Hand-over after the visit to a survey-equipment rental firm

They rent mapping aircraft by the week to surveyors who are not trained pilots. They want an electric fixed-wing drone that takes off and lands vertically, because customers work from quarry floors and farm tracks. Units come back knocked about.

**Performance**
- Span 3.5 m; cruise 22 to 28 m/s.
- 2.5 hours at a mean draw of 700 W, on 44.4 V.
- 28.5 kg with packs and camera; 35 kg at take-off is their permit's limit.
- Payload 5 kg; the payload floor must bear 100 N.
- Landings at 1 m/s, on one side first; 3 g in flight.
- -20 to 45 °C, light rain.

**It must take**
- Their battery packs: 22.2 V, 25 Ah, 210 x 90 x 70 mm, 2.6 kg each. Packs must stay put when the aircraft is stood on end.
- Their camera: 0.6 kg, looking down, four M4 holes on 116 x 76 mm, lens 46 mm across.
- Their satellite receiver, whose two antennas must stand at least 0.6 m apart.

**Handling**
- It travels in a van: no piece longer than 1.8 m. Wings and tail go on and off without tools.
- Whatever touches the ground, and every propeller, must be replaceable at the depot with hand tools.
- The crew must be able to cut motor power at the aircraft and from the hand controller, without relying on the autopilot.

**Business**
- 120 aircraft a year. Works cost under €9,000 each, without packs and camera.
- The maker is a workshop for plastics and light structures. It has no lay-up room for composites, and tooling has to pay for itself within the first year.

## Design

**What the brief loads**

The limit is 35 kg, or 343 N. Four cases size the structure:
- Hover: 343/4 = 86 N a rotor. I ask for 130 N, so that the four lift 1.5 times the weight.
- Landing on one leg: 1,350 N. That stops 35 kg from 1 m/s in about 26 mm (2 x 17.5 J / 0.026 m).
- 3 g in flight: 250 N net on each outer wing panel.
- Drift at touchdown: 100 N sideways on a leg, 50 N on the tail's skid.

**Getting up, then flying on a wing**

1. *Separate lift and cruise drives.* Four rotors lift and a pusher flies. Tilting the front pair would save the pusher drive, about 1.0 kg, but puts a moving joint and its actuator under every take-off. A tail-sitter would stand a 3.5 m wing upright in the wind. For untrained hirers, fixed rotors win.

2. *Rotors on two booms, 565 mm from the middle.* They stand at x = 95 and 1,185 mm from the nose, so their centre is at 640, close to 30% of the wing chord. Each is 558 mm across. The rear disc clears the trailing edge by 8 mm in plan; a 24-inch one would blow down on the wing.

3. *Lift drive.* Ideal power is T^1.5/√(2ρA). At 86 N it is 1.0 kW, or 1.6 kW at the shaft at 65% efficiency: 2.5 N m at 6,000 rpm against 2.6 rated. At 130 N it is 2.9 kW: 3.8 N m at 7,500 rpm against a peak of 4. Direct drive should do this, so there is no reducer; but both margins are under a tenth and rest on a guessed 65%. Torque and heat are to be measured with the propeller on, and a larger motor fitted if they go over. Each bell runs on two ball bearings.

4. *Pusher at the tail.* The nose stays free for packs and pitot tube. The pusher gives 110 N; cruise drag at a lift-to-drag ratio of 12 is 29 N. Its disc clears the ground by 42 mm.

**Four packs in the nose**

5. Two and a half hours at 700 W take 1,750 Wh. Three packs hold 1,665 Wh and cannot form equal pairs for 44.4 V. Four hold 2,220 Wh. They lie two by two at x = 250 to 460, where they balance the tail. Two 10 mm foam pads take up scatter in pack length; moving one ahead of the packs shifts the balance about 3 mm aft. Two rings at x = 641 let the crew check it.

**Skins without a lay-up room**

6. *Formed polycarbonate over plywood frames.* Bought-in carbon sandwich would be lighter, but its moulds and hand work do not suit the cost aim. Sheet takes knocks, and its moulds are cheap. Fuselage skins are 1.5 mm and wing skins 1.1 mm. Formed strips back the seams of fuselage, tail cone and wing nose.

7. *Tubes carry bending.* The main joiner is a carbon tube, 40 x 36 mm. One-leg landing gives at most 1,350 x 0.42 = 567 N m at the root, ignoring the wing's own inertia: 262 MPa. The outer spar, 24 x 20 mm, sees 250 x 0.50 = 126 N m at 3 g: 179 MPa.

8. *Skins carry twist.* The foot stands 69 mm ahead of the joiner, so landing twists the inner wing by up to 94 N m. The skins see 94/(2 x 0.0127 m² x 1.1 mm) = 3.4 MPa. Foam ribs 37 mm apart raise their shear buckling stress to about 10 MPa.

**Joints for a van and a hirer**

9. *Wings part at the root.* Each is 1.63 m long with its latch pin. Splitting at the booms would give shorter pieces but leave a centre section as a third one. The wing slides on two tubes; a sprung button catches a pin, and the electrical plug mates in the same movement. The tail sits on two dowels under four toggle hooks.

10. *Booms are aluminium box, 30 x 30 x 1.5 mm.* A front rotor at full thrust bends it by 130 x 0.505 = 66 N m at the front post, about 50 MPa at the drilled sections. Carbon box would be lighter but dearer, and the box takes rivet nuts and drilled holes directly. Two M6 screws hold each boom.

11. *Legs are meant to be changed.* A printed nylon fairing holds a 12 x 8 mm carbon tube that runs through both walls of the beam. As a 265 mm cantilever the tube alone buckles near 2,870 N (E = 100 GPa). One M5 screw keeps the leg in.

**Control surfaces**

12. One sealed servo drives each of five surfaces. Arm 22 mm and horn 32 mm turn its peak of 1.1 N m into 1.6 at the hinge. Full air pressure on a whole aileron at 28 m/s gives 480 Pa x 0.045 m² x 0.031 m = 0.67 N m. That is well under the peak but just over the continuous rating of 0.6, so it may only last for moments. Ailerons and elevators travel 20 degrees each way, the rudder 25.

**Power, leads and the stop**

13. A board in the nose joins the packs and feeds each motor through its own fuse. The arming switch lies in the main relay's coil circuit, and the radio's own output opens the same relay. Neither needs the autopilot.

14. Each motor has its own pair of leads, outside the longerons. The compass sits on the aft bulkhead, away from them. Leads to the avionics tray have loops, so that the tray comes down through the belly.

**Making 120 a year**

- Skins and seam strips: vacuum-formed, then trimmed or drilled where they have openings. Bodies split where the mould must open.
- Frames, root and outer-wing ribs, and the battery tray: laser-cut plywood, with tabs and slots where frames and trays meet. The avionics tray is laser-cut phenolic laminate.
- Wing webs: laser-cut foam; inner ribs: die-cut foam.
- Tips, legs, elevators, rudder, servo boxes and boom blocks: sintered nylon. Closed hollows need holes for the powder.
- Boom beams: sawn tube, jig-drilled, with one milled window for the plug. Motor plates are milled; pusher mount and posts are turned.
- Bought: carbon tubes, motors, controllers, propellers, servos, connectors, hooks and avionics.

**Assembly and service**

1. Slot and bond the fuselage frame; fit the avionics tray and seam strips.
2. Bond the shells round it, then lower the power board in through the hatch.
3. Thread ribs on the wing tubes; add webs, skins, control surfaces and tips.
4. Build booms and tail aside, and screw the booms to the wings.
5. In the field: joiners, wings, tail, packs, payload cabin, hatch.

The cabin comes off with four screws and one plug, camera included. The lift propellers unscrew from above, the pusher's from behind, the tail skid's shoe from below. Legs come out once the boom is off the wing.

**Check against the brief**

- Span 3.5 m: met.
- Longest piece 1.8 m: met, 1.63 m.
- Wings and tail without tools: met, with the booms left on the wings.
- 28.5 kg with packs and camera: missed. I estimate 30.4 kg, plus 1.2 kg of leads, paint and glue. This is the price of sheet skins. Question to the rental firm: will it take 31.6 kg, or pay for bought-in sandwich skins?
- 5 kg payload within 35 kg: missed; about 4 kg with all four packs. The airframe must lose 1 kg, which hangs on the same answer: with sheet skins, the firm would have to accept 4 kg.
- Payload floor, 100 N: estimated at 8 MPa in the plywood; to be tested.
- 44.4 V: met, 2 x 22.2 V in series. 2.5 hours at 700 W: the packs hold the energy, with 21% left, but I expect to miss the draw. At 35 kg, 29 N at 22 m/s takes 638 W before losses, or about 1,060 W at 60% efficiency; that is 2.1 hours, less the hover. Each minute of hover at 35 kg costs about 120 Wh. For 700 W, drag would have to fall to 700 x 0.6/22 = 19 N, a lift-to-drag ratio of 18, which stopped rotors, booms and fixed legs put out of reach. Will the firm take 1.4 hours, with two minutes of hover and the same 21% left ((1,750 - 240)/1,060)?
- Cruise: at 35 kg and 22 m/s the wing needs a lift coefficient of 1.0; to be flown.
- Landing and 3 g: to be tested. The 26 mm of give behind the 1,350 N isn't shown: the foot pads are 2 mm thick, so the give of leg, boom and wing must be calculated, and the feet sprung if it falls short. The leg's margin against buckling is 2,870/1,350 = 2.1, where aircraft practice asks 1.5; a 10 x 6 mm tube, at 1,500 N, would leave 1.1.
- Packs on end: met with the straps fastened. The stop behind them sees 21 MPa, of some 60 that birch plywood bears along its face grain, which must run crosswise; the upper packs' centres lie 10 mm above its top edge, so the straps must keep them from tipping.
- Camera: met; its four holes on 116 x 76 mm and a 50 mm lens opening are in the cabin. Antennas: met, 686 mm apart.
- Temperature: missed. Polycarbonate moves far more than carbon tube: from 20 to -20 °C an outer wing skin shrinks about 2.6 mm, or 1.3 mm at each end. A 0.15 mm line of elastic glue can't take that, so thicker lines or sliding ribs have to be worked out, then tested cold and hot.
- Light rain: a gutter and four drains serve the nose and battery bay, but the airframe is not sealed; to be tested.
- Depot repair: met for propellers, legs and tail skid. The skid itself is bonded, and wearing it down would cost the whole tail; so it stands on a nylon shoe with a rubber pad, which comes off with two M3 screws.
- Motor cut: missed. Switch and hand controller both work without the autopilot, but both ways end in one relay, and a welded contact would defeat them. The switch is on the spine, so a hand must reach in between the rotors; with these turning, the hand controller is the safer way. The same coil circuit must also break the five throttle lines, so that the controllers stop even if the relay doesn't open; the circuit has to be worked out, and tried on the controllers bought. The switch must move to a wing tip, 0.9 m outside the rotors, with a larger plug at the wing root, where servo and throttles fill the five small contacts; that plug's seat in both ribs, and the way of the switch's leads through the wing, have to be worked out.
- Cost: not costed, nor is it shown that tooling pays for itself in the first year; parts, work and moulds have to be priced. Formed skins, laser-cut frames and stock tube serve it.
- Balance: about 10 mm behind the rings by estimate; to be checked on each aircraft. The pads can only move it further aft, so the stable range is needed before release; if the balance lies outside it, equipment must move forward.

**Still to be drawn**

The model below has none of the first three yet.
- Release waits for: throttle break, switch with its larger wing plug, wing joints that let the skins shrink, the stable range for the balance, and the firm's answers on weight, payload and flight time.

design.py (build123d, millimetres) builds the pieces and their assembly, and ends with product, the parts list, where each made piece names the folder of its shop programs. Part 1 of 5:

FILE: design.py
"""Electric fixed-wing VTOL mapping drone: 3500 span, four lift rotors on two booms, one pusher.

x runs aft from the nose, y along the span (the right wing is +y), z up from the ground.
"""
import math
from bisect import bisect
from collections import namedtuple
from functools import cache
from itertools import accumulate

from build123d import *


HULL_WALL = 1.5  # fuselage, tail cone, hatch and cabin, as formed
SKIN = 1.1  # wing, tail and boom skins, as formed
BOND, BED, CONE_BED = 0.15, 0.05, 0.3  # elastic glue: its line, and its bed under a fitting on the fuselage and on the tail cone
SPLIT = 0.09  # half shells end this far from their parting plane
STRIP_W, STRIP_T, STRIP_GLUE, NOSE_STRIP, NOSE_GLUE = 30, 1, 0.2, 8, 0.1  # strips inside the seams; the wing's reach NOSE_STRIP back from its nose
STRIP_UNDER = STRIP_GLUE + STRIP_T + BOND  # what lies under a strip, from the skin
SEAM = 1  # gap round hatch and cabin, and at the tail joint
PLY, THIN_PLY, THICK_PLY = 4, 3, 6
SLOT_PLAY = 0.2  # round tabs in their slots
TIP_WALL = 1.4

# Fuselage and tail cone, inside the skin: x, half width, bottom, top, fullness above and below (2 is an ellipse)
NOSE_X, NOSE_Z, PITOT_D = 4, 204, 10  # the nose ends in a collar that holds the pitot tube
COLLAR_R = PITOT_D / 2 + BOND
BUSH_ENDS, BUSH_RIM = (10, 19), 2.5  # the nose bush lies on the skin between these, and runs on straight for its rim
HULL_ROWS = [
    *((x, COLLAR_R, NOSE_Z - COLLAR_R, NOSE_Z + COLLAR_R, 2, 2) for x in (0, 6)), (10, 9, 195, 213, 2, 2), (15, 19, 186, 226, 2, 2), (28, 35, 173, 248, 2, 2), (65, 60, 157, 286, 2.1, 2.2),
    (125, 85, 144, 323, 2.1, 2.3), (200, 105, 137, 351, 2.2, 2.4), (300, 123, 133, 374, 2.2, 2.4), (420, 134, 131, 387, 2.2, 2.4),
    (560, 138, 131, 393, 2.2, 2.4), (720, 138, 132, 394, 2.2, 2.4), (890, 131, 142, 392, 2.2, 2.4), (1060, 115, 164, 387, 2.2, 2.3),
    (1220, 96, 195, 380, 2.2, 2.2), (1440, 67, 245, 368, 2.1, 2.1), (1600, 47, 267, 355, 2, 2), (1690, 37, 273, 347, 2, 2),
    (1735, 34, 275, 343, 2, 2), (1790, 34, 275, 343, 2, 2)]
JOINT_X, CONE_END = 1220, 1765  # tail joint, pusher mount
HATCH_X, HATCH_Z, HATCH_SLOPE = 505, 336, 9.5  # rear end of the hatch's sill, and its fall toward the nose
CABIN_X0, CABIN_X1, CABIN_TOP = 520, 860, 256
VENT_X, VENT_Z, VENT_PITCH, VENT_RISE, VENT_W, VENT_L, VENT_LEAN, VENTS = 1537, 287, 16.5, 1.5, 7, 26, 13, 4

# Aerofoils, inside the skin: height, place of the crest, and start of the straight flank, as shares of the chord
Flank = namedtuple("Flank", "height crest straight")
WING_FOIL = (Flank(0.094, 0.32, 0.74), Flank(0.044, 0.22, 0.45))
TAIL_FOIL = (Flank(0.062, 0.3, 0.56),) * 2
FIN_FOIL = (Flank(0.045, 0.3, 0.45),) * 2

# Wing: a level inner panel that carries the boom, and a tapered outer panel bonded to it
WING_X, WING_Z, INCIDENCE, DIHEDRAL = 523, 329, 2, 1.5
HALF_SPAN, ROOT_Y, KINK_Y = 1750, 145, 595
ROOT_GAP, KINK_GAP = 0.5, 1.3
CHORD, TIP_CHORD, TIP_LEAD, OUTER_SPAN = 374, 282, 70, 1005
STUB_ROWS, STUB_BLEND = [(-1, 0, 0.6), (69, 12, 4)], 6  # root fairing: in from its face, nose further forward by, fuller by
AILERON_Y, AILERON_SPAN, AILERON_CHORD = 465, 720, 62  # its middle on the outer panel; chord behind the hinge
# Tips: distance from the panel's end, leading edge aft of the panel's, chord, rise
WING_TIP_ROWS = [(0, 0, TIP_CHORD, 0), (26, 2, 280, 1), (52, 13, 269, 5), (78, 52, 231, 16), (102, 112, 172, 32), (123, 178, 107, 49), (140, 238, 48, 63), (150, 274, 13, 71)]
TAIL_TIP_ROWS = [(0, 0, 150, 0), (30, 3, 147, 0), (60, 12, 138, 1), (88, 36, 116, 5), (110, 72, 83, 10), (127, 112, 46, 16), (138, 150, 11, 21)]
FIN_TIP_ROWS = [(0, 0, 122, 0), (10, 7, 115, 0), (20, 18, 104, 0), (30, 35, 87, 0), (38, 56, 66, 0), (43, 78, 44, 0), (47, 100, 22, 0)]

# Tailplane and fin, measured from their trailing edges
TAIL_X, TAIL_Z, TAIL_ROOT_Y, TAIL_SPAN, TAIL_CHORD = 1760, 392, 31, 330, 180
PYLON_HALF = 25
PYLON_ROWS = [(0, 1588, 152), (28, 1574, 162), (58, 1520, 222)]  # below the tailplane: depth, leading edge, chord
ELEVATOR_CHORD, ELEVATOR_HORN_Y = 54, 137
FIN_X, FIN_Z, FIN_SWEEP, FIN_SPAN, FIN_CHORD = 1736, 253, 8, 208, 262
RUDDER_CHORD, RUDDER_HORN_Y = 58, 82
FIN_ROOT_ROWS = [(0, FIN_CHORD, 0.045), (14, 272, 0.046), (28, 284, 0.052), (42, 302, 0.064), (62, 338, 0.08)]  # above the fin: height, chord, half thickness as its share

# Booms, inside the skin, with a round pod at each motor
BOOM_Y, BOOM_Z, FRONT_X, REAR_X, DECK_Z = 565, 287, 95, 1185, 310
POD_R, BOOM_HALF, BOOM_RISE = 60, 25, 21
POD_ROWS = [(-POD_R, 6, 5, 2), (-57, 19, 12, 2.2), (-46, 38, 18, 2.8), (-24, 53, 20.5, 3.6), (0, 57, BOOM_RISE, 4), (26, 51, BOOM_RISE, 3.8),
            (52, 35, BOOM_RISE, 3.4), (80, 26, BOOM_RISE, 3.2), (130, BOOM_HALF, BOOM_RISE, 3.2)]  # from the motor's axis: x, half width, half height, fullness
SADDLE_ROWS = [(400, 0, 0), (470, 1, 2), (530, 2.5, 13), (620, 4, 14), (760, 4, 14), (840, 3, 10), (900, 1, 3), (990, 0, 0)]  # x, deeper by, higher by
SADDLE_GAP, BOOM_DRAFT = 0.6, 4
LEG_TOP_X, LEG_TOP_CHORD, LEG_FOOT_X, LEG_FOOT_CHORD = 471, 113, 545, 54
LEG_FOIL = (Flank(0.102, 0.35, 0.8),) * 2
PYLON_FOIL = (Flank(0.085, 0.35, 0.8),) * 2
FOOT_L, FOOT_W, FOOT_T, PAD_T = 68, 22, 3, 2
PUSHER_Z, PUSHER_ANGLE = 309, 34
LEG_NECK, LEG_WALL, LEG_SCREW_X = 8, 1.6, 546
LEG_TUBE_X, LEG_TUBE_D, LEG_TUBE_PLAY, LEG_TUBE_LEAN, LEG_TUBE_IN = 520, 12, 0.2, 9, 228  # a tube through both walls of the beam keeps a leg from buckling

# Fuselage frame
NOSE_FRAME_X, FRONT_FRAME_X, REAR_FRAME_X, AFT_FRAME_X = 246, 512, 864, 1000
LONGERON_Y, LAP_Z, TAB = 94, 292, 30  # inner face; where the half laps meet
END_TAB_Z, NOSE_TAB_Z = 240, 215
PACK_L, PACK_W, PACK_H, PACK_Z = 210, 90, 70, 178
PACK_X = NOSE_FRAME_X + PLY
TRIM_PAD, TRIM_PADS, TRIM_SQUEEZE, STOP_HIGH = 10, 2, 1, 95  # foam pads take up the packs' scatter; put ahead of them, each moves the balance 3 aft
STOP_X = PACK_X + PACK_L + TRIM_PADS * TRIM_PAD - TRIM_SQUEEZE
PACK_TABS, STRAP_XS, STRAP_W, STRAP_T = (320, 385, 455), (290, 420), 20, 1.5
DUCT_Y, DUCT_Z, NOSE_DUCT_Z, DUCT_SIZE, LEAD_PITCH = 106, 274, 258, (14, 22), 6  # the motors' leads run outside the longerons
LEAD_WINDOW = (565, 306)  # in the longerons, for the thin leads
DECK_LEVEL, DECK_TABS, DECK_RAIL = 262, (570, 690, 810), 24
TRAY_T, TRAY_HALF, TRAY_SCREW_Y = 2, 90, 60
SWITCH_X, SWITCH_WELL, SWITCH_FLOOR = 750, 16, 2.5  # the arming switch is sunk in the spine
GASKET_T, GASKET_GAP, RIM, HATCH_STOP_D = 3, 2, 14, 14
HATCH_SCREW, HATCH_NOSE, TONGUE_Y, TONGUE_W = -412, -396, 76, 16  # along the sill from its rear end
GUTTER_L, GUTTER_Z, GUTTER_LIP, GUTTER_FLOOR, GUTTER_WALL, GUTTER_FLANGE = 24, 343, 2, 5, 2, 20  # lip and floor: below the skin
GUTTER_SPOUT, LIMBER_D = 5, 12  # rain leaves the gutter outside the longerons, and passes under them at the front bulkhead
DRAIN_D, DRAIN_Y, DRAIN_AHEAD = 6, 20, 7  # drains beside the keel strip, ahead of the nose and front bulkheads
CABIN_SCREW_XS, CABIN_SCREW_Z, CABIN_FLOOR_Z, CABIN_FLOOR_HALF = (542, 838), 188, 176, 125
CAMERA_X, CAMERA_SIZE, CAMERA_PITCH, LENS_D, LENS_Z = 656, 96, 116, 46, 126
CAMERA_PLUG_AT, CAMERA_PLUG, LENS_HOLE, KEY_HOLE = (26, 194), (20, 9, 14), LENS_D + 4, 9
DOWEL_D, DOWEL_Y, DOWEL_Z, TAIL_PLUG_Z = 8, 70, 288, 300
LATCH_ANGLES, PAD_HIGH, PAD_R = (12, 168, 270, 90), 6.5, 150  # toggle hooks round the tail joint: right, left, keel and crown
TOGGLE_PIVOT, TOGGLE_HOLES, TOGGLE_REACH, CATCH_HOLES = -11, (-8, -22), 17, (8, 5)
PAD_PEG_D, PAD_PEG_X = 6, 10.5
BACKING, BACKING_EDGE, BACKING_BED = (22, 17, 3), 4, 0.4  # tapped plates inside the skin, under hooks and catches
SCOOP_X, SCOOP_L, SCOOP_H, SCOOP_W, SCOOP_HOLE_X, SCOOP_HOLE = 1012, 44, 15, 26, 1026, 20
SCOOP_WALL, SCOOP_RISE, SCOOP_STEP = 2.5, 6, 1.5  # the ramp rises to the keel, and ends in a step in place of a feather edge
GNSS_XS, GNSS_D, GNSS_H, SEAT_HIGH, SEAT_HOLE, SMA_D, SMA_HOLE = (640, 940, 1326), 36, 78, 7, 18, 6.35, 6.5
SMA_NUT, SEAT_FLOOR, SMA_THREADS, SMA_MATED = 2, 4, {"Satellite": 10, "Radio": 13}, 5.5  # IEC 61169-15: the coupling nut reaches SMA_MATED over the socket
WHIP_X, WHIP_Z, WHIP_Y, WHIP_L, WHIP_DROOP = 974, 297, 176, 226, 42
SENSOR_Z, SENSOR_SIZE, SENSOR_PITCH, SENSOR_LEAD_Y = 163, (30, 20, 12), 22, 34
COMPASS_Z, STATIC_X, STATIC_ANGLE, STATIC_D = 374, 98, 190, 4
RING_Y, RING_RISE, RING_HOLE = 55, 42, 20  # two rings, on the main sleeve, by which the balance is checked

# The power board, in the nose under the hatch, and the places on it
STANDOFF, BOARD_T, BOARD_CORNER, PIN_PLAY = 8, 1.6, 3, 0.2
NOSE_SHELF_X, NOSE_SHELF_Z, NOSE_SHELF_TAB_Y = 116, 188, 45
POWER_X, POWER_SIZE, POWER_T = 180, (124, 132), 2.4
POWER_SCREWS = [(x, s * y) for x, y in ((-56, 35), (-10, 60), (56, 60)) for s in (-1, 1)]
Pair = namedtuple("Pair", "length wide socket plug pitch pin")  # a keyed two-pole connector: the heights of its halves; plus is toward its own +x
QS10, XT90 = Pair(34, 17, 16, 20, 17, 7), Pair(21, 10.5, 14, 18, 11, 4.3)
PACK_SOCKETS = [(-36, y, 0) for y in (-14, 14, -55, 55)]  # x, y, turn: all the same way round; for the lower packs, then the upper
MOTOR_SOCKETS = [(x, s * 52, -90 * s) for s in (-1, 1) for x in (4, 21)] + [(38, 52, -90)]  # the four rotors, then the pusher
RELAY_X, RELAY_SIZE, RELAY_PINS, RELAY_PIN_D, COIL_PINS, COIL_PIN_D = 22, (45, 43, 40), (28, 12), 5, (0, 34), 1
POWER_PLUGS = {"feed A": (54, -30), "feed B": (54, -46), "sense": (-10, 48), "switch": (39, -45), "cut": (39, -57)}

# Equipment on the avionics tray: middle, and pitch of the screws
REGULATOR_AT, REGULATOR_SIZE, REGULATOR_HOLES = (636, -52), (184, 54), (176, 46)
INLET_XS = {"feed A": -85, "feed B": 85}  # on the regulator board
OUTLET_XS, OUTLET_Y = {"5 V A": -58, "left servos": -35, "rudder": -12, "right servos": 11, "5 V B": 34, "camera": 57, "radio": 68}, 21
LOOP_R = 24  # a loop in each lead lets the tray down through the belly
PILOT_AT, PILOT_SIZE, PILOT_HOLES, DAMPER = (706, 0), (94, 44, 30), (80, 32), 8
RECEIVER_AT, RECEIVER_SIZE, RECEIVER_HOLES = (700, 55), (60, 44, 14), (50, 0)
RADIO_AT, RADIO_SIZE, RADIO_HOLES = (810, 0), (54, 76, 20), (0, 64)

# In the wing, from its leading edge and chord line
MAIN_AT, MAIN_D, MAIN_SLEEVE_D = (118, 9.5), 40, 43
REAR_AT, REAR_D, REAR_SLEEVE_D = (268, 7), 16, 18
SPAR_AT, SPAR_D, SPAR_IN = MAIN_AT, 24, 150  # the outer spar is bonded SPAR_IN deep into the main sleeve, in a bush that gives it the dihedral
BUSH_LAND, BUSH_WALL, BUSH_HEAD, BUSH_KEY = 25, 1.5, 3, 6
JOINER_L, REAR_JOINER_L, TUBE_PLAY = 2 * (KINK_Y - SPAR_IN) - 1, 2 * KINK_Y - 1, 0.1
TWIST_PIN_AT, TWIST_PIN_D, TWIST_PIN_L = (298, 5), 8, 112
# Combination D-sub, shell B (IEC 60807-3): flange, its screws, the body behind it, the socket's nose, and the flanges' backs when mated
PLUG_AT, PLUG_FLANGE, PLUG_PITCH, PLUG_BODY, PLUG_NOSE, PLUG_GAP = (202, 9), (53, 12.5, 1), 47, (41, 11, 13), (38.4, 7.9, 6), 8.5
PLUG_PLAY, POWER_PINS, HOLDER, PILOT_D = 1, (-14, -7, 7, 14), (62, 22, 6), 1.7  # the float bushings give 0.4 each way
INNER_RIBS, FOAM_RIB, OUTER_RIBS = 8, 8, (290, 505, 665)  # foam ribs and webs hold the skins against buckling, 45 apart at most
WEB_XS, WEB_T, WEB_LAP = range(45, 246, 50), 5, 10
BLOCK_ENDS, BLOCK_HALF, BLOCK_WEB = (20, 345), 18, 3
POST_XS, POST_TOPS, POST_D, POST_BORE, POST_FLANGE_D, POST_FLANGE_T = (600, 828), (362, 336), 12, 6.6, 30, 5
POST_BOSS_D, BOOM_WASHER, BOOM_PLUG_X, PLUG_BOSS = 20, (18, 6.4, 1.6), 740, (57, 16, 7)
LEAD_BEND, LEAD_ROOM = 15, 17  # the motors' leads turn inboard in a window above the boom plug
SPIGOT = 12
LATCH_AT, LATCH_PIN_D, LATCH_WAIST_D, BUTTON_D, CROSS_HOLE_D = (62, 8), 8, 5, 12, 8.3
HOUSING_W, HOUSING_DEEP, HOUSING_BELOW, HOUSING_ABOVE = 30, 18, 19, 19
BUTTON_HOLE_D, LATCH_PLAY = 9, 0.6  # pressed home, the button clears the pin's head by 0.5 all round
LATCH_LIFT = (BUTTON_HOLE_D - LATCH_WAIST_D) / 2
KEEPER_Z, KEEPER_HOLE_D, HOUSING_SCREWS = 12, 5.2, (11, -10)
BUTTON_ENDS, SPRING_D, SPRING_WIRE, SPRING_L, SPRING_FREE = (-7, 29), 8, 0.8, 10, 14

# Control surfaces and their servos
HINGE_D, HINGE_PLAY, NOSE_GAP, SHROUD, END_GAP = 3, 0.3, 1.5, 5, 0.6  # the skins end SHROUD ahead of a hinge
HORN_R, FORK_GAP, CHEEK_T, HORN_BASE, NOTCH_HALF = 32, 6.2, 2.5, 20, 8
ARM_R, ARM_T, BALL_W, LINK_L = 22, 3, 6, 21
SERVO_L, SERVO_T, SERVO_H, SERVO_AXIS, SERVO_BACK = 30, 10, 35.5, 7, 7.5
SERVO_TABS = [(-10.5, -25), (26.5, -25)]
COVER_T, COVER_EDGE, BOX_RIM, BOX_HIGH = 2, 4, 3, 13
FIN_COVER, TAIL_COVER = (-38, 39, -70, 12), (-18, 34, -52, 12)  # from the servo's arm: x0, x1, y0, y1
LONG_ROD, SHORT_ROD = (100, 70), (74, 45)  # arm to horn, length of the threaded rod

# Tail
TAIL_TUBE_X, TAIL_JOINER_D, TAIL_SLEEVE_D, TAIL_JOINER_L = -80, 12, 14, 560
TONGUE_X, TAIL_TONGUE, TAIL_WIRE_X = -115, (14, 17, 7), -146
FIN_TUBE_X, FIN_TUBE_D, FIN_SPIGOT, FIN_WIRE_X = -78, 10, 8, 1600
FIN_TUBE_IN, FIN_SOCKET, FIN_RIB_Y, TAIL_RIB_Y = 48, (24, 28), 110, 215  # the fin's tube runs on through the keel into a socket
PYLON_PEG_X, PYLON_PEG_D, PYLON_WALL, FIN_ROOT_WALL, SERVO_PLUG = 1705, 6, 2, 3, (10, 5, 8)
CONE_FRAME_XS, SHELF_Z, ESC_X, ESC_SIZE, ESC_PITCH = (1476, 1640), 297, 1540, (84, 42, 22), 70
SHELF_W, SHELF_PLAY, FIN_LEAD_Z = 50, 0.3, 271
MOUNT_L, MOUNT_WALL, MOUNT_FACE, MOUNT_LIP, MOUNT_SCREW, MOUNT_BORE = 20, 4.5, 5, 2, 11, 16
PUSHER_D, PUSHER_L, PUSHER_PCD, PUSHER_LEAD_R, PUSHER_LEAD_D = 68, 81, 30, 20, 12
PUSHER_HUB, PUSHER_R = 18, 267  # 21 x 10 inch
PUSHER_WASHER = 4  # the drive screws end inside the bell, clear of the stator when the hub has shrunk

# In the booms
BEAM, BEAM_WALL, BEAM_Z, BEAM_SHORT = 30, 1.5, 270, 36
BEAM_TOP = BEAM_Z + BEAM
BOOM_PLUG_Z = BEAM_TOP + PLUG_GAP / 2
FORMER_XS = (255, 385, 1020)
PLATE_R, PLATE_TONGUE, PLATE_TONGUE_W, PLATE_TONGUE_T, PLATE_BORE, PLATE_SCREWS = 30, 116, 24, 6, 24, (55, 105)
MOTOR_D, MOTOR_H, MOTOR_PCD, PROP_PCD = 80, 23, 40, 23
CONTROLLER_D, CONTROLLER_Z, CONTROLLER_PITCH = 52, 262, 44
ROTOR_HUB, ROTOR_R = 8, 279  # 22 x 7.4 inch
CLAMP_T = 2.5  # the propeller screws end inside the bell, clear of the stator
ROTOR_ANGLE = -34
NUT_FLANGE_D, NUT_FLANGE = 13, 1.5


# ---------------------------------------------------------------- lofted forms

LOW = (Align.CENTER, Align.CENTER, Align.MIN)
HIGH = (Align.CENTER, Align.CENTER, Align.MAX)
FAR = 4000


def sin(degrees):
    return math.sin(math.radians(degrees))


def cos(degrees):
    return math.cos(math.radians(degrees))


def block(x=(-FAR, FAR), y=(-FAR, FAR), z=(-FAR, FAR)):
    """The box between these limits."""
    return Solid.make_box(x[1] - x[0], y[1] - y[0], z[1] - z[0], Plane((x[0], y[0], z[0])))


def rod(d, start, way, length):
    """A cylinder from start along way."""
    return Solid.make_cylinder(d / 2, length, Plane(start, z_dir=way))


def spline(points, **kind):
    """A curve through points at even parameters, so that like sections loft without twist."""
    return Edge.make_spline(points, parameters=list(range(len(points) + kind.get("periodic", 0))), scale=False, **kind)


class Hull:
    """A smooth body along x through rows (x, half width, bottom, top, fullness above, fullness below), widest at mid.

    Flat sides lean in from there by the draft.
    """
    ROUND = 32  # points round a section

    def __init__(self, rows, mid=None, draft=0):
        self.rows, self.mid, self.draft = rows, mid, draft
        steps = [math.hypot(b[0] - a[0], b[1] - a[1]) for a, b in zip(rows, rows[1:])]
        self.run = [0, *accumulate(steps)]
        rates = [[(v - u) / h for u, v in zip(a, b)] for a, b, h in zip(rows, rows[1:], steps)]
        inner = [[math.copysign(min(abs((p * k + q * h) / (h + k)), 3 * abs(p), 3 * abs(q)), p) if p * q > 0 else 0 for p, q in zip(a, b)]
                 for a, b, h, k in zip(rates, rates[1:], steps, steps[1:])]
        self.slopes = [rates[0], *inner, rates[-1]]

    def row(self, s):
        k = min(max(bisect(self.run, s) - 1, 0), len(self.rows) - 2)
        h = self.run[k + 1] - self.run[k]
        t = (s - self.run[k]) / h
        return [(1 + 2 * t) * (1 - t) ** 2 * a + t * (1 - t) ** 2 * h * p + t * t * (3 - 2 * t) * b + t * t * (t - 1) * h * q
                for a, b, p, q in zip(self.rows[k], self.rows[k + 1], self.slopes[k], self.slopes[k + 1])]

    def station(self, x):
        """How far along the outline x lies."""
        low, high = 0, self.run[-1]
        while high - low > 1e-6:
            low, high = ((low + high) / 2, high) if self.row((low + high) / 2)[0] < x else (low, (low + high) / 2)
        return low

    def point(self, s, angle):
        x, half, z0, z1, above, below = self.row(s)
        mid = self.mid or (z0 + z1) / 2
        n, high = (above, z1 - mid) if sin(angle) > 0 else (below, mid - z0)
        r = (abs(cos(angle)) ** n + abs(sin(angle)) ** n) ** (-1 / n)
        rise = high * r * sin(angle)
        return Vector(x, (half - abs(rise) * sin(self.draft)) * r * cos(angle), mid + rise)

    def normal(self, s, angle):
        return (self.point(s, angle + 0.1) - self.point(s, angle - 0.1)).cross(self.point(s + 0.1, angle) - self.point(s - 0.1, angle)).normalized()

    def ring(self, s, out=0.0):
        angles = [360 * k / self.ROUND for k in range(self.ROUND)]
        return [self.point(s, a) + self.normal(s, a) * out for a in angles]

    def half_width(self, x, z):
        _, half, z0, z1, above, below = self.row(self.station(x))
        mid = self.mid or (z0 + z1) / 2
        n, high = (above, z1 - mid) if z > mid else (below, mid - z0)
        return half * max(1 - abs((z - mid) / high) ** n, 0) ** (1 / n)

    def height(self, x, y=0, way=1):
        """The roof (way 1) or the floor (way -1) at y."""
        _, half, z0, z1, above, below = self.row(self.station(x))
        mid = self.mid or (z0 + z1) / 2
        n, high = (above, z1 - mid) if way > 0 else (below, z0 - mid)
        return mid + high * (1 - abs(y / half) ** n) ** (1 / n)

    def rings(self, out, x0, x1):
        """Sections from x0 to x1, grown by out; two lie between two rows."""
        marks = [self.station(x0), *(s for s, r in zip(self.run, self.rows) if x0 < r[0] < x1), self.station(x1)]
        rings = [self.ring(s, out) for s in [a + (b - a) * k / 3 for a, b in zip(marks, marks[1:]) for k in range(3)] + marks[-1:]]
        for k in (0, -1):  # flat ends
            rings[k] = [Vector(sum(q.X for q in rings[k]) / self.ROUND, p.Y, p.Z) for p in rings[k]]
        return rings

    @cache
    def solid(self, out, x0, x1):
        return Solid.make_loft([Wire([spline(r, periodic=True)]) for r in self.rings(out, x0, x1)])

    def frame(self, x, thick, glue=BOND):
        """The outline, in y and z, of a bulkhead from x to x + thick."""
        rings = [self.ring(self.station(v), -glue) for v in (x, x + thick)]
        mid = rings[0][0].Z
        points = [min(pair, key=lambda p: math.hypot(p.Y, p.Z - mid)) for pair in zip(*rings)]
        return Face(Wire([spline([Vector(p.Y, p.Z) for p in points], periodic=True)]))


def flank(side, chord, out):
    """One side of an aerofoil, grown by out: points (x, z) from the nose to the straight flank, and that flank's angle."""
    height, crest, straight = side
    bow = 1 / ((straight - crest) * (2 - straight - crest))
    nose = [(crest * (1 - cos(a)), height * sin(a), -height * cos(a), crest * sin(a)) for a in (0, 5, 11, 19, 29, 41, 56, 72, 90)]
    back = [(crest + d, height * (1 - bow * d * d), 2 * height * bow * d, 1) for d in ((straight - crest) * f for f in (0.25, 0.5, 0.75, 1))]
    points = [(chord * x + out * nx / math.hypot(nx, nz), chord * z + out * nz / math.hypot(nx, nz)) for x, z, nx, nz in nose + back]
    return points, math.degrees(math.atan(back[-1][2]))


def curved_flank(side, way, lead, chord, out, y, rise):
    points, angle = flank(side, chord, out)
    places = [Vector(lead + x, y, rise + way * z) for x, z in points]
    steps = [0, *accumulate(math.dist(a, b) ** 0.75 for a, b in zip(flank(side, 1, 0)[0], flank(side, 1, 0)[0][1:]))]
    speeds = [(places[k + 1] - places[k]).length / (steps[k + 1] - steps[k]) for k in (0, len(steps) - 2)]
    ways = [Vector(0, 0, way) * speeds[0], Vector(cos(angle), 0, -way * sin(angle)) * speeds[1]]
    return Edge.make_spline(places, ways, parameters=steps, scale=False), places[-1], angle


def aerofoil(foil, lead, chord, out=0.0, y=0.0, rise=0.0):
    """A closed section across y. Grown, it has a round trailing edge; shrunk, it ends square where it is 1 thick."""
    (upper, a, up), (lower, b, down) = (curved_flank(side, way, lead, chord, out, y, rise) for side, way in zip(foil, (1, -1)))
    tail = Vector(lead + chord, y, rise)
    if out > 0:
        c, d = tail + Vector(sin(up), 0, cos(up)) * out, tail + Vector(sin(down), 0, -cos(down)) * out
        end = Edge.make_three_point_arc(c, tail + Vector(out, 0, 0), d)
    else:
        rates = (sin(up) / cos(up), sin(down) / cos(down))
        short = (1 - out / cos(up) - out / cos(down)) / sum(rates)
        c, d = (tail + Vector(-short, 0, way * (short * rate + out / cos(angle))) for way, rate, angle in zip((1, -1), rates, (up, down)))
        end = Edge.make_line(c, d)
    return Wire([upper, Edge.make_line(a, c), end, Edge.make_line(d, b), lower])


def skin_section(side, way, lead, chord, y):
    """The cut through one skin: the upper (way 1) or the lower (way -1)."""
    (outer, a, angle), (inner, b, _) = (curved_flank(side, way, lead, chord, out, y, 0) for out in (SKIN, 0))
    tail, nose = Vector(lead + chord, y, 0), Vector(lead, y, 0)
    c, d, e = (tail + Vector(sin(v), 0, way * cos(v)) * SKIN for v in (angle, 50, 90))
    return Wire([outer, Edge.make_line(a, c), Edge.make_three_point_arc(c, d, e), Edge.make_line(e, tail), Edge.make_line(tail, b), inner,
                 Edge.make_line(nose, nose - Vector(SKIN, 0, 0))])


class Panel:
    """A straight-tapered lifting surface from y = 0 to span; root and tip are (leading edge, chord)."""

    def __init__(self, foil, span, root, tip):
        self.foil, self.span, self.root, self.tip = foil, span, root, tip

    def at(self, y):
        return [a + (b - a) * y / self.span for a, b in zip(self.root, self.tip)]

    def section(self, y, out):
        return aerofoil(self.foil, *self.at(y), out, y)

    def solid(self, out, y0, y1):
        return Solid.make_loft([self.section(y, out) for y in (y0, y1)], ruled=True)

    def skin(self, way):
        return Solid.make_loft([skin_section(self.foil[way < 0], way, *self.at(y), y) for y in (0, self.span)], ruled=True)

    def half(self, way, y0, y1, past=0):
        """What lies between the chord line and one skin, with its trailing edge so much further aft."""
        def section(y):
            lead, chord = self.at(y)
            curve, end, _ = curved_flank(self.foil[way < 0], way, lead, chord, 0, y, 0)
            tail = (lead + chord + past, y, 0)
            return Wire([curve, Edge.make_line(end, tail), Edge.make_line(tail, (lead, y, 0))])
        return Solid.make_loft([section(y0), section(y1)], ruled=True)

    def rib(self, y, glue=BOND):
        """The outline of a rib whose outer face is at y, lying flat."""
        return Face(aerofoil(self.foil, *self.at(y), -glue)).rotate(Axis.X, -90)

    def depth(self, x, y, way):
        """How far the inside of the upper (way 1) or the lower (way -1) skin lies from the chord line."""
        (lead, chord), (height, crest, straight) = self.at(y), self.foil[way < 0]
        share, bow = (x - lead) / chord, 1 / ((straight - crest) * (2 - straight - crest))
        if share < crest:
            return chord * height * math.sqrt(1 - (1 - share / crest) ** 2)
        return chord * height * (1 - bow * (min(share, straight) - crest) ** 2) * min((1 - share) / (1 - straight), 1)

    def nose(self):
        """The frame of the leading edge: x along it, z forward."""
        along = Vector(self.tip[0] - self.root[0], self.span, 0).normalized()
        return Plane((self.root[0], 0, 0), x_dir=along, z_dir=(-along.Y, along.X, 0)).location

    def wedge(self):
        """Half the angle between the straight flanks, and the droop of their middle."""
        up, down = (flank(side, 1, 0)[1] for side in self.foil)
        return (up + down) / 2, (up - down) / 2

    def hinge(self, y, chord):
        """The frame of a control surface: y along its hinge, x toward the trailing edge."""
        tail, droop = Vector(sum(self.at(y)), y, 0), self.wedge()[1]
        along = (Vector(sum(self.tip), self.span, 0) - Vector(sum(self.root), 0, 0)).normalized()
        aft = along.cross(Vector(0, 0, 1)) * cos(droop) - Vector(0, 0, sin(droop))
        return Plane(tail - aft * chord, x_dir=aft, z_dir=aft.cross(along)).location

    def nose_radius(self, chord):
        return chord * sin(self.wedge()[0]) + SKIN


HULL = Hull(HULL_ROWS)
POD_ENDS = [[(at + way * x, half, BOOM_Z - high, BOOM_Z + high, n, n) for x, half, high, n in POD_ROWS[::way]] for at, way in ((FRONT_X, 1), (REAR_X, -1))]
BOOM = Hull(POD_ENDS[0] + [(x, BOOM_HALF + down / 2, BOOM_Z - BOOM_RISE - down, BOOM_Z + BOOM_RISE + up, 3.2, 3.2) for x, down, up in SADDLE_ROWS] + POD_ENDS[1],
            BOOM_Z, BOOM_DRAFT)
INNER = Panel(WING_FOIL, KINK_Y - ROOT_Y - ROOT_GAP, (0, CHORD), (0, CHORD))
OUTER = Panel(WING_FOIL, OUTER_SPAN, (0, CHORD), (TIP_LEAD, TIP_CHORD))
TAIL = Panel(TAIL_FOIL, TAIL_SPAN, (-TAIL_CHORD, TAIL_CHORD), (-TAIL_TIP_ROWS[0][2], TAIL_TIP_ROWS[0][2]))
FIN = Panel(FIN_FOIL, FIN_SPAN, (-FIN_CHORD, FIN_CHORD), (-FIN_TIP_ROWS[0][2], FIN_TIP_ROWS[0][2]))
LEG_TOP = BEAM_Z - LEG_NECK
LEG = Panel(LEG_FOIL, LEG_TOP - PAD_T - FOOT_T, (LEG_TOP_X, LEG_TOP_CHORD), (LEG_FOOT_X, LEG_FOOT_CHORD))

# Frames of the right-hand panels; the left ones are their mirror images
WING_AT = Pos(WING_X, 0, WING_Z) * Rot(0, INCIDENCE, 0)
INNER_AT = WING_AT * Pos(0, ROOT_Y + ROOT_GAP, 0)
OUTER_AT = WING_AT * Pos(0, KINK_Y + KINK_GAP, 0) * Rot(DIHEDRAL, 0, 0)
TAIL_AT = Pos(TAIL_X, TAIL_ROOT_Y, TAIL_Z)
FIN_AT = Plane((FIN_X, 0, FIN_Z), x_dir=(cos(FIN_SWEEP), 0, sin(FIN_SWEEP)), z_dir=(0, 1, 0)).location
LEG_AT = Pos(0, 0, LEG_TOP) * Rot(-90, 0, 0)
HATCH_AT = Pos(HATCH_X, 0, HATCH_Z) * Rot(0, -HATCH_SLOPE, 0)
BOOM_AT = Pos(0, BOOM_Y, 0)


def left(place):
    """The mirror image of a place, for a piece that is symmetric about its own xz plane, or mirrored in it."""
    plane = Plane(place)
    origin, x, z = (Vector(v.X, -v.Y, v.Z) for v in (plane.origin, plane.x_dir, plane.z_dir))
    return Plane(origin, x_dir=x, z_dir=z).location


def both(*places, thick=None):
    """Left, then right. With thick, the left copy is turned over."""
    over = Location() if thick is None else Pos(0, 0, thick) * Rot(180, 0, 0)
    return [left(p) * over for p in places] + list(places)


BODY_ENDS, CONE_ENDS, BOOM_ENDS = (HULL_ROWS[0][0], JOINT_X + 12), (JOINT_X - 12, HULL_ROWS[-1][0]), (FRONT_X - POD_R, REAR_X + POD_R)


def body(out):
    return HULL.solid(out, *BODY_ENDS)


def cone(out):
    return HULL.solid(out, *CONE_ENDS)


def boom(out):
    return BOOM.solid(out, *BOOM_ENDS)


def with_stub(fuselage, out):
    """The fuselage with the left wing's root fairing, which flares and blends into it."""
    stub = Solid.make_loft([aerofoil(WING_FOIL, -flare, CHORD + 3 * flare, out + fuller, y - ROOT_Y) for y, flare, fuller in STUB_ROWS], ruled=True)
    joined = fuselage.fuse(stub.moved(WING_AT))
    side = joined.faces().sort_by(SortBy.AREA)[-1]
    return joined.fillet(STUB_BLEND - out, [edge for edge in side.edges() if HATCH_X / 2 < edge.center().X < AFT_FRAME_X and edge.center().Y < -RING_Y])


def tip_body(panel, rows, out, start=0, end=FAR):
    """A panel's tip from start to end; shrunk, it is set back further where the leading edge is swept."""
    curve = Hull(rows)
    marks = [max(a + (b - a) * k / 2, start) for a, b in zip(curve.run, curve.run[1:]) for k in (0, 1)] + curve.run[-1:]
    sections = [(y, lead + (out < 0) * lead / 30, chord - (out < 0) * lead / 30, rise) for y, lead, chord, rise in map(curve.row, marks) if y <= end + 0.01]
    return Solid.make_loft([aerofoil(panel.foil, panel.tip[0] + lead, chord, out, panel.span + BOND + y, rise) for y, lead, chord, rise in sections])


def mirrored(piece):
    with BuildPart() as other:
        add(piece.mirror(Plane.XZ))
    return other.part


def holes(places, d):
    """Round holes in the sketch at hand."""
    with Locations(*places):
        Circle(d / 2, mode=Mode.SUBTRACT)


def windows(places, w, h, r=0):
    """Windows, or slots for tabs, in the sketch at hand."""
    with Locations(*places):
        RectangleRounded(w, h, r, mode=Mode.SUBTRACT) if r else Rectangle(w + SLOT_PLAY, h + SLOT_PLAY, mode=Mode.SUBTRACT)


def pair(y, z):
    return [(-y, z), (y, z)]


def corners(middle, pitch):
    return sorted({(middle[0] + i * pitch[0] / 2, middle[1] + j * pitch[1] / 2) for i in (-1, 1) for j in (-1, 1)})


# ---------------------------------------------------------------- fuselage

LONGERON_MID, LONGERON_OUT = LONGERON_Y + PLY / 2, LONGERON_Y + PLY
SILL_UNDER = -GASKET_GAP - PLY
BUTTON_Y = ROOT_Y - PLY - HOUSING_DEEP / 2
TRAY_SCREWS = corners(((FRONT_FRAME_X + PLY + REAR_FRAME_X) / 2, 0), (REAR_FRAME_X - FRONT_FRAME_X - PLY - DECK_RAIL, 2 * TRAY_SCREW_Y))
MAIN_CENTRE = (WING_AT * Pos(MAIN_AT[0], 0, MAIN_AT[1])).position
CAMERA_SCREWS = corners((CAMERA_X, 0), (CAMERA_PITCH, CAMERA_SIZE - 20))


def sill_z(x, level):
    """The height at x of the plane that lies level above the hatch's edge."""
    return HATCH_Z + (x - HATCH_X) * sin(HATCH_SLOPE) / cos(HATCH_SLOPE) + level / cos(HATCH_SLOPE)


def fuselage_openings():
    """Seen from the side: the room for the hatch, the room for the cabin, and the hole for a radio antenna."""
    with BuildSketch() as openings:
        with Locations(Location((HATCH_X, HATCH_Z), HATCH_SLOPE) * Pos(SEAM, -SEAM)):
            RectangleRounded(600, 200, 2.5, align=(Align.MAX, Align.MIN))
        with Locations((CABIN_X0 - SEAM, CABIN_TOP + SEAM)):
            RectangleRounded(CABIN_X1 - CABIN_X0 + 2 * SEAM, 200, 2.5, align=(Align.MIN, Align.MAX))
        with Locations((WHIP_X, WHIP_Z)):
            Circle(7)
    return openings.sketch


def hook_frame(angle):
    """The top of a toggle hook's pads, at the tail joint."""
    s = HULL.station(JOINT_X)
    out = HULL.normal(s, angle)
    return Plane(HULL.point(s, angle) + out * (HULL_WALL + PAD_HIGH), x_dir=HULL.point(s + 0.1, angle) - HULL.point(s - 0.1, angle), z_dir=out).location


HOOKS = [hook_frame(a) for a in LATCH_ANGLES]
TOGGLE_SCREWS = [(TOGGLE_PIVOT + x, 0) for x in TOGGLE_HOLES]
CATCH_SCREWS = [(TOGGLE_PIVOT + TOGGLE_REACH + CATCH_HOLES[0], s * CATCH_HOLES[1]) for s in (-1, 1)]
STATIC_PORT = Plane(HULL.point(HULL.station(STATIC_X), STATIC_ANGLE), z_dir=HULL.normal(HULL.station(STATIC_X), STATIC_ANGLE)).location  # the left one


def hook_holes(hooks, places, d):
    return [((hook * Pos(x, y, 1.5 - PAD_HIGH)).position, -Plane(hook).z_dir, d, 6) for hook in hooks for x, y in places]


def pad_holes(peg, screws):
    """In the left shell, for the pads' pegs and screws."""
    return [hole for hole in hook_holes(HOOKS[1:], [(peg, 0)], PAD_PEG_D) + hook_holes(HOOKS[1:], screws, 3.4) if hole[0].Y < 1]


def spine_hole(x, d):
    return Vector(x, 0, HULL.height(x) + 4), Vector(0, 0, -1), d, 10


def keel_hole(x, d, y=0):
    return Vector(x, y, HULL.height(x, y, -1) - 5), Vector(0, 0, 1), d, 14


SPINE_HOLES = [spine_hole(GNSS_XS[0], SEAT_HOLE), spine_hole(SWITCH_X, SWITCH_WELL), spine_hole(GNSS_XS[1], SEAT_HOLE)]
KEEL_HOLES = [keel_hole(SCOOP_HOLE_X, SCOOP_HOLE)]
DRAINS = [keel_hole(x - DRAIN_AHEAD, DRAIN_D, -DRAIN_Y) for x in (NOSE_FRAME_X, FRONT_FRAME_X)]


def fuselage_holes():
    """Holes through the left shell from outside: start, way, diameter, depth."""
    button = WING_AT * Pos(LATCH_AT[0], -BUTTON_Y, 40)
    return [(button.position, -Plane(button).z_dir, BUTTON_D + 1, 14),
            (MAIN_CENTRE + Vector(0, -RING_Y, RING_RISE + 20), Vector(0, 0, -1), RING_HOLE, 20),
            ((STATIC_PORT * Pos(0, 0, 3)).position, -Plane(STATIC_PORT).z_dir, STATIC_D + 0.2, 6), *SPINE_HOLES, *KEEL_HOLES, *DRAINS, *pad_holes(-PAD_PEG_X, TOGGLE_SCREWS)]


@cache
def make_left_fuselage_shell():
    with BuildPart() as shell:
        add(with_stub(body(HULL_WALL), HULL_WALL) & block(x=(NOSE_X, JOINT_X), y=(-ROOT_Y, -SPLIT)))
        add(with_stub(body(0), 0), mode=Mode.SUBTRACT)
        with BuildSketch(Plane.XZ.offset(-5)):
            add(fuselage_openings())
        extrude(amount=200, mode=Mode.SUBTRACT)
        add([rod(d, start, way, deep) for start, way, d, deep in fuselage_holes()], mode=Mode.SUBTRACT)
    return shell.part


def make_right_fuselage_shell():
    return mirrored(make_left_fuselage_shell())


Strip = namedtuple("Strip", "hull x0 x1 way holes")  # along the spine (way 1) or the keel (way -1)
SPINE_STRIP = Strip(body, FRONT_FRAME_X + 1, JOINT_X - SEAM, 1, SPINE_HOLES + hook_holes(HOOKS[3:], TOGGLE_SCREWS, 3.4))
FRONT_KEEL_STRIP = Strip(body, 40, FRONT_FRAME_X + PLY, -1, [])
REAR_KEEL_STRIP = Strip(body, REAR_FRAME_X, JOINT_X - SEAM, -1, KEEL_HOLES + hook_holes(HOOKS[2:3], TOGGLE_SCREWS, 3.4))


def seam_strip(strip):
    """Bonded under a seam, so that the two shells lap on it"""
    with BuildPart() as band:
        add(strip.hull(-STRIP_GLUE) & block((strip.x0, strip.x1), (-STRIP_W / 2, STRIP_W / 2), (PUSHER_Z, FAR) if strip.way > 0 else (0, PUSHER_Z if strip.x0 > HATCH_X else NOSE_Z)))
        add([strip.hull(-STRIP_GLUE - STRIP_T), *(rod(d, start, way, deep) for start, way, d, deep in strip.holes)], mode=Mode.SUBTRACT)
    return band.part


def make_spine_strip():
    return seam_strip(SPINE_STRIP)


def make_front_keel_strip():
    return seam_strip(FRONT_KEEL_STRIP)


def make_rear_keel_strip():
    return seam_strip(REAR_KEEL_STRIP)


def bulkhead(x, thick):
    """A frame's outline, with a notch at spine and keel that locates the seam's strip."""
    with BuildSketch() as outline:
        add(HULL.frame(x, thick))
        windows([(0, 0)], STRIP_W, FAR)
        add(HULL.frame(x, thick, STRIP_UNDER))
    return outline.sketch


def hatch_body(out, past=0):
    return body(out).moved(HATCH_AT.inverse()) & block(x=(-FAR, 3 * past), z=(-past, FAR))


def make_hatch():
    with BuildPart() as hatch:
        add(hatch_body(HULL_WALL))
        add(body(0).moved(HATCH_AT.inverse()), mode=Mode.SUBTRACT)
        with Locations((HATCH_SCREW, 0)):  # the key reaches the hatch screw here
            Cylinder(KEY_HOLE / 2, 200, mode=Mode.SUBTRACT)
    return hatch.part


@cache
def hatch_edge(level):
    """Half the outline of the room under the skin, level above the hatch's edge, from the nose aft."""
    def half(x):
        at = (HATCH_AT * Pos(x, 0, level)).position
        return HULL.half_width(at.X, at.Z)
    low, high = -HATCH_X, -300
    while high - low > 1e-4:
        low, high = (low, (low + high) / 2) if half((low + high) / 2) else ((low + high) / 2, high)
    return [(high + 2 * BOND, 0)] + [(x + 2 * BOND, half(x) - BOND) for x in (high + (20 - high) * (k / 24) ** 2 for k in range(1, 25))]


def hatch_rim(level, end, least):
    """A rim inside the skin, open at its rear end; the opening is least wide to each side where the packs pass."""
    edge = hatch_edge(level)
    side = [Vector(x, y) for x, y in edge]
    nose = next((HATCH_NOSE, b + (d - b) * (HATCH_NOSE - a) / (c - a)) for (a, b), (c, d) in zip(edge, edge[1:]) if c > HATCH_NOSE)
    inner = [(x, y - RIM) for x, y in [nose, *edge] if x >= HATCH_NOSE]
    with BuildSketch() as rim:
        add(Face(Wire([spline([Vector(p.X, -p.Y) for p in side[:0:-1]] + side), Edge.make_line(side[-1], (side[-1].X, -side[-1].Y))])))
        with Locations((end, 0)):
            Rectangle(100, 400, align=(Align.MIN, Align.CENTER), mode=Mode.SUBTRACT)
        turn = next(k for k, (x, y) in enumerate(inner) if y > least)
        half = [*inner[:turn], (inner[turn][0], least), (end + 10, least)]
        Polygon(*[(x, -y) for x, y in half], *half[::-1], align=None, mode=Mode.SUBTRACT)
        holes([(HATCH_SCREW, 0)], 5.6 if level < 0 else 4.5)
    return rim.sketch


def make_hatch_sill():
    with BuildPart() as sill:
        extrude(hatch_rim(-GASKET_GAP, 0, LONGERON_Y), amount=PLY)
    return sill.part


def make_hatch_gasket():
    with BuildPart() as gasket:
        with BuildSketch():
            add(hatch_rim(THIN_PLY, -2, LONGERON_Y + 2))
            holes([(HATCH_SCREW, 0)], HATCH_STOP_D + 1)
        extrude(amount=GASKET_T)
    return gasket.part


def make_hatch_stop():
    """The hatch screw clamps the frame on this, with the gasket squeezed by a third"""
    with BuildPart() as stop:
        with BuildSketch():
            Circle(HATCH_STOP_D / 2)
            holes([(0, 0)], 4.5)
        extrude(amount=GASKET_GAP)
    return stop.part


def make_hatch_well():
    """It leads screw and key from the hatch's skin down to its frame"""
    with BuildPart() as well:
        with Locations((HATCH_SCREW, 0, THIN_PLY)):
            Cylinder(KEY_HOLE, 60, align=LOW)
            Cylinder(KEY_HOLE / 2, 60, align=LOW, mode=Mode.SUBTRACT)
        add(body(-0.1).moved(HATCH_AT.inverse()), mode=Mode.INTERSECT)
    return well.part


def make_hatch_frame():
    with BuildPart() as frame:
        with BuildSketch():
            add(hatch_rim(THIN_PLY, 0, LONGERON_Y + 2))
            for s in (-1, 1):  # two tongues slide into the front bulkhead
                a, b = s * (TONGUE_Y - TONGUE_W / 2), s * (TONGUE_Y + TONGUE_W / 2)
                outline = [(-34, s * (LONGERON_Y + 4)), (-16, a), (13, a), (16, a + 3 * s), (16, b - 3 * s), (13, b), (0, b), (0, s * (LONGERON_Y + 4))]
                Polygon(*outline[::s], align=None)
        extrude(amount=THIN_PLY)
    return frame.part


def make_hatch_gutter():
    """Under the hatch's rear seam. Its ends are shut, so that rain runs down behind the sill, outside the longerons"""
    outline, wide = (lambda inset: HULL.frame(FRONT_FRAME_X - GUTTER_L, GUTTER_L, inset)), GUTTER_L - GUTTER_WALL
    with BuildPart() as gutter:
        extrude(outline(GUTTER_LIP), amount=wide, dir=(0, 0, 1))
        extrude(outline(GUTTER_FLOOR + GUTTER_WALL), amount=wide, dir=(0, 0, 1), mode=Mode.SUBTRACT)
        with BuildSketch(Plane.XY.offset(GUTTER_WALL)):
            Rectangle(2 * (LONGERON_OUT + GUTTER_SPOUT), FAR)
            add(outline(GUTTER_FLOOR), mode=Mode.SUBTRACT)
        extrude(amount=wide - 2 * GUTTER_WALL, mode=Mode.SUBTRACT)
        with BuildSketch(Plane.XY.offset(wide - GUTTER_WALL)):  # a spout through the rear wall at each end
            with Locations(*pair(LONGERON_OUT + GUTTER_SPOUT / 2, 0)):
                Rectangle(GUTTER_SPOUT, FAR)
            add(outline(GUTTER_FLOOR), mode=Mode.SUBTRACT)
        extrude(amount=GUTTER_WALL, mode=Mode.SUBTRACT)
        with BuildSketch(Plane.XY.offset(wide)):  # a flange, bonded to the bulkhead between the longerons
            add(outline(GUTTER_LIP))
            add(outline(GUTTER_FLANGE), mode=Mode.SUBTRACT)
            Rectangle(2 * LONGERON_Y - 10, FAR, mode=Mode.INTERSECT)
        extrude(amount=GUTTER_WALL)
        add(block(y=(-FAR, GUTTER_Z)), mode=Mode.SUBTRACT)
    return gutter.part


def make_longeron():
    front, rear = NOSE_FRAME_X + PLY, AFT_FRAME_X
    bay = (FRONT_FRAME_X + PLY, REAR_FRAME_X)
    edge = lambda x0, x1, way: [(x, HULL.height(x, LONGERON_OUT, way) - 2 * way * BOND) for x in (x0 + (x1 - x0) * k / 8 for k in range(9))]
    with BuildPart() as longeron:
        with BuildSketch():
            with BuildLine():
                nose, belly, roof = edge(front, bay[0], -1), edge(bay[1], rear, -1), edge(rear, FRONT_FRAME_X, 1)
                Spline(*nose)
                Polyline(nose[-1], (bay[0], CABIN_TOP + SEAM), (bay[1], CABIN_TOP + SEAM), belly[0])
                Spline(*belly)
                Line(belly[-1], roof[0])
                Spline(*roof)
                Polyline(roof[-1], *((x, sill_z(x, SILL_UNDER)) for x in (FRONT_FRAME_X, front)), nose[0])
            make_face()
            with Locations(*[(x, CABIN_SCREW_Z - 7) for x in CABIN_SCREW_XS]):  # lugs that the cabin hangs on
                RectangleRounded(26, 100, 6, align=(Align.CENTER, Align.MIN))
            with Locations((front - PLY / 2, NOSE_TAB_Z), (rear + PLY / 2, END_TAB_Z)):
                Rectangle(PLY, TAB)
            windows([(x + PLY / 2, LAP_Z - 100) for x in (FRONT_FRAME_X, REAR_FRAME_X)], PLY, 200)
            windows([(x, PACK_Z - PLY / 2) for x in PACK_TABS] + [(x, DECK_LEVEL + PLY / 2) for x in DECK_TABS], TAB, PLY)
            windows([(STOP_X + PLY / 2, END_TAB_Z)], PLY, TAB)
            windows([(318, 238), (418, 238)], 80, 60, 15)
            windows([LEAD_WINDOW], 44, 30, 12)
            windows([(724, 322)], 84, 50, 14)  # the wing's cables pass here
            windows([(925, 270)], 56, 90, 15)
            for at, d in ((MAIN_AT, MAIN_SLEEVE_D), (REAR_AT, REAR_SLEEVE_D)):
                centre = (WING_AT * Pos(at[0], 0, at[1])).position
                holes([(centre.X, centre.Z)], d + 2 * BOND)
            holes([(x, CABIN_SCREW_Z) for x in CABIN_SCREW_XS], 5.6)
            holes([(WHIP_X, WHIP_Z)], SMA_HOLE)
            holes([(FRONT_FRAME_X, nose[-1][1])], LIMBER_D)
        extrude(amount=PLY)
    return longeron.part

def make_nose_bulkhead():
    with BuildPart() as frame:
        with BuildSketch():
            add(bulkhead(NOSE_FRAME_X, PLY))
            windows([(0, sill_z(NOSE_FRAME_X, SILL_UNDER) + 100)], 300, 200)
            windows([(0, 305)], POWER_SIZE[1] + 12, 200, 12)  # the packs' leads pass here, and the power board on its way out
            windows(pair(DUCT_Y + DUCT_SIZE[0] / 2, NOSE_DUCT_Z), 2 * DUCT_SIZE[0], DUCT_SIZE[1], 3)
            windows(pair(LONGERON_MID, NOSE_TAB_Z), PLY, TAB)
            windows(pair(NOSE_SHELF_TAB_Y, NOSE_SHELF_Z + PLY / 2), TAB, PLY)
            holes(pair(SENSOR_PITCH / 2, SENSOR_Z), 3.4)
            holes([(SENSOR_LEAD_Y, SENSOR_Z)], 8)
        extrude(amount=PLY)
    return frame.part


def make_front_bulkhead():
    with BuildPart() as frame:
        with BuildSketch():
            add(bulkhead(FRONT_FRAME_X, PLY))
            windows(pair(DUCT_Y, DUCT_Z), *DUCT_SIZE, 3)
            windows(pair(LONGERON_MID, LAP_Z + 100), PLY, 200)
            windows([(0, 294)], 140, 48, 14)
            windows([(0, 210)], 140, 84, 20)
            windows(pair(TONGUE_Y, sill_z(FRONT_FRAME_X + PLY / 2, THIN_PLY / 2)), TONGUE_W + 0.4, THIN_PLY + 0.7)
        extrude(amount=PLY)
    return frame.part


def make_rear_bulkhead():
    with BuildPart() as frame:
        with BuildSketch():
            add(bulkhead(REAR_FRAME_X, PLY))
            windows([(DUCT_Y, DUCT_Z)], *DUCT_SIZE, 3)
            windows(pair(LONGERON_MID, LAP_Z + 100), PLY, 200)
            windows([(0, 316)], 150, 84, 25)
            windows([(0, 212)], 140, 76, 25)
        extrude(amount=PLY)
    return frame.part


def make_aft_bulkhead():
    with BuildPart() as frame:
        with BuildSketch():
            add(bulkhead(AFT_FRAME_X, PLY))
            windows([(DUCT_Y, DUCT_Z)], *DUCT_SIZE, 3)
            holes(pair(SENSOR_PITCH / 2, COMPASS_Z), 3.4)
            windows(pair(LONGERON_MID, END_TAB_Z), PLY, TAB)
            windows([(0, 272)], 160, 180, 60)
        extrude(amount=PLY)
    return frame.part


FLANGE_WINDOW = (PLUG_FLANGE[0] + 2 * PLUG_PLAY, PLUG_FLANGE[1] + 2 * PLUG_PLAY, 2)
BODY_WINDOW = (PLUG_BODY[0] + PLUG_PLAY, PLUG_BODY[1] + PLUG_PLAY, 3)
PLUG_SCREWS = pair(PLUG_PITCH / 2, 0)


def plug_holder(seat):
    """Bonded behind a rib or frame. A connector's flange is screwed to z = 0, which stands seat deep in the window"""
    with BuildPart() as holder:
        with BuildSketch(Plane.XY.offset(-seat)):
            RectangleRounded(*HOLDER[:2], 3)
        extrude(amount=seat - HOLDER[2])
        with BuildSketch():
            RectangleRounded(*(v - 2 * BOND for v in FLANGE_WINDOW[:2]), FLANGE_WINDOW[2])
        extrude(amount=-HOLDER[2])
        with BuildSketch():
            RectangleRounded(*BODY_WINDOW)
            with Locations(*PLUG_SCREWS):
                Circle(PILOT_D / 2)
        extrude(amount=-HOLDER[2], mode=Mode.SUBTRACT)
    return holder.part


def make_tail_plug_holder():
    return plug_holder(THICK_PLY - PLUG_GAP / 2)


def joint_frame(x, dowel_hole):
    with BuildPart() as frame:
        with BuildSketch():
            add(bulkhead(x, THICK_PLY))
            windows([(0, TAIL_PLUG_Z)], *FLANGE_WINDOW)
            windows([(0, 248)], 96, 56, 24)  # cooling air passes on to the tail
            windows([(0, 341)], 80, 36, 16)
            holes(pair(DOWEL_Y, DOWEL_Z), dowel_hole)
        extrude(amount=THICK_PLY)
    return frame.part


def make_fuselage_joint_frame():
    return joint_frame(JOINT_X - THICK_PLY, DOWEL_D + 0.3)


def make_tail_joint_frame():
    return joint_frame(JOINT_X, DOWEL_D + 0.1)


def make_battery_tray():
    with BuildPart() as tray:
        with BuildSketch() as outline:
            with Locations((NOSE_FRAME_X + PLY, 0)):
                Rectangle(STOP_X - NOSE_FRAME_X, 2 * LONGERON_Y, align=(Align.MIN, Align.CENTER))
            chamfer(outline.vertices().group_by(Axis.X)[0], 8)
            with Locations(*[(x, 0) for x in PACK_TABS]):
                Rectangle(TAB, 2 * LONGERON_OUT)
            windows([(x, s * LONGERON_Y) for x in STRAP_XS for s in (-1, 1)], STRAP_W + 2, 2 * (LONGERON_Y - PACK_W - 0.5))
        extrude(amount=PLY)
    return tray.part


def make_battery_stop():
    with BuildPart() as stop:
        with BuildSketch():
            with Locations((0, PACK_Z)):
                Rectangle(2 * LONGERON_Y, STOP_HIGH, align=(Align.CENTER, Align.MIN))
            with Locations((0, END_TAB_Z)):
                Rectangle(2 * LONGERON_OUT, TAB)
            windows(pair(PACK_W / 2, PACK_Z + 45), 60, 56, 14)
        extrude(amount=PLY)
    return stop.part
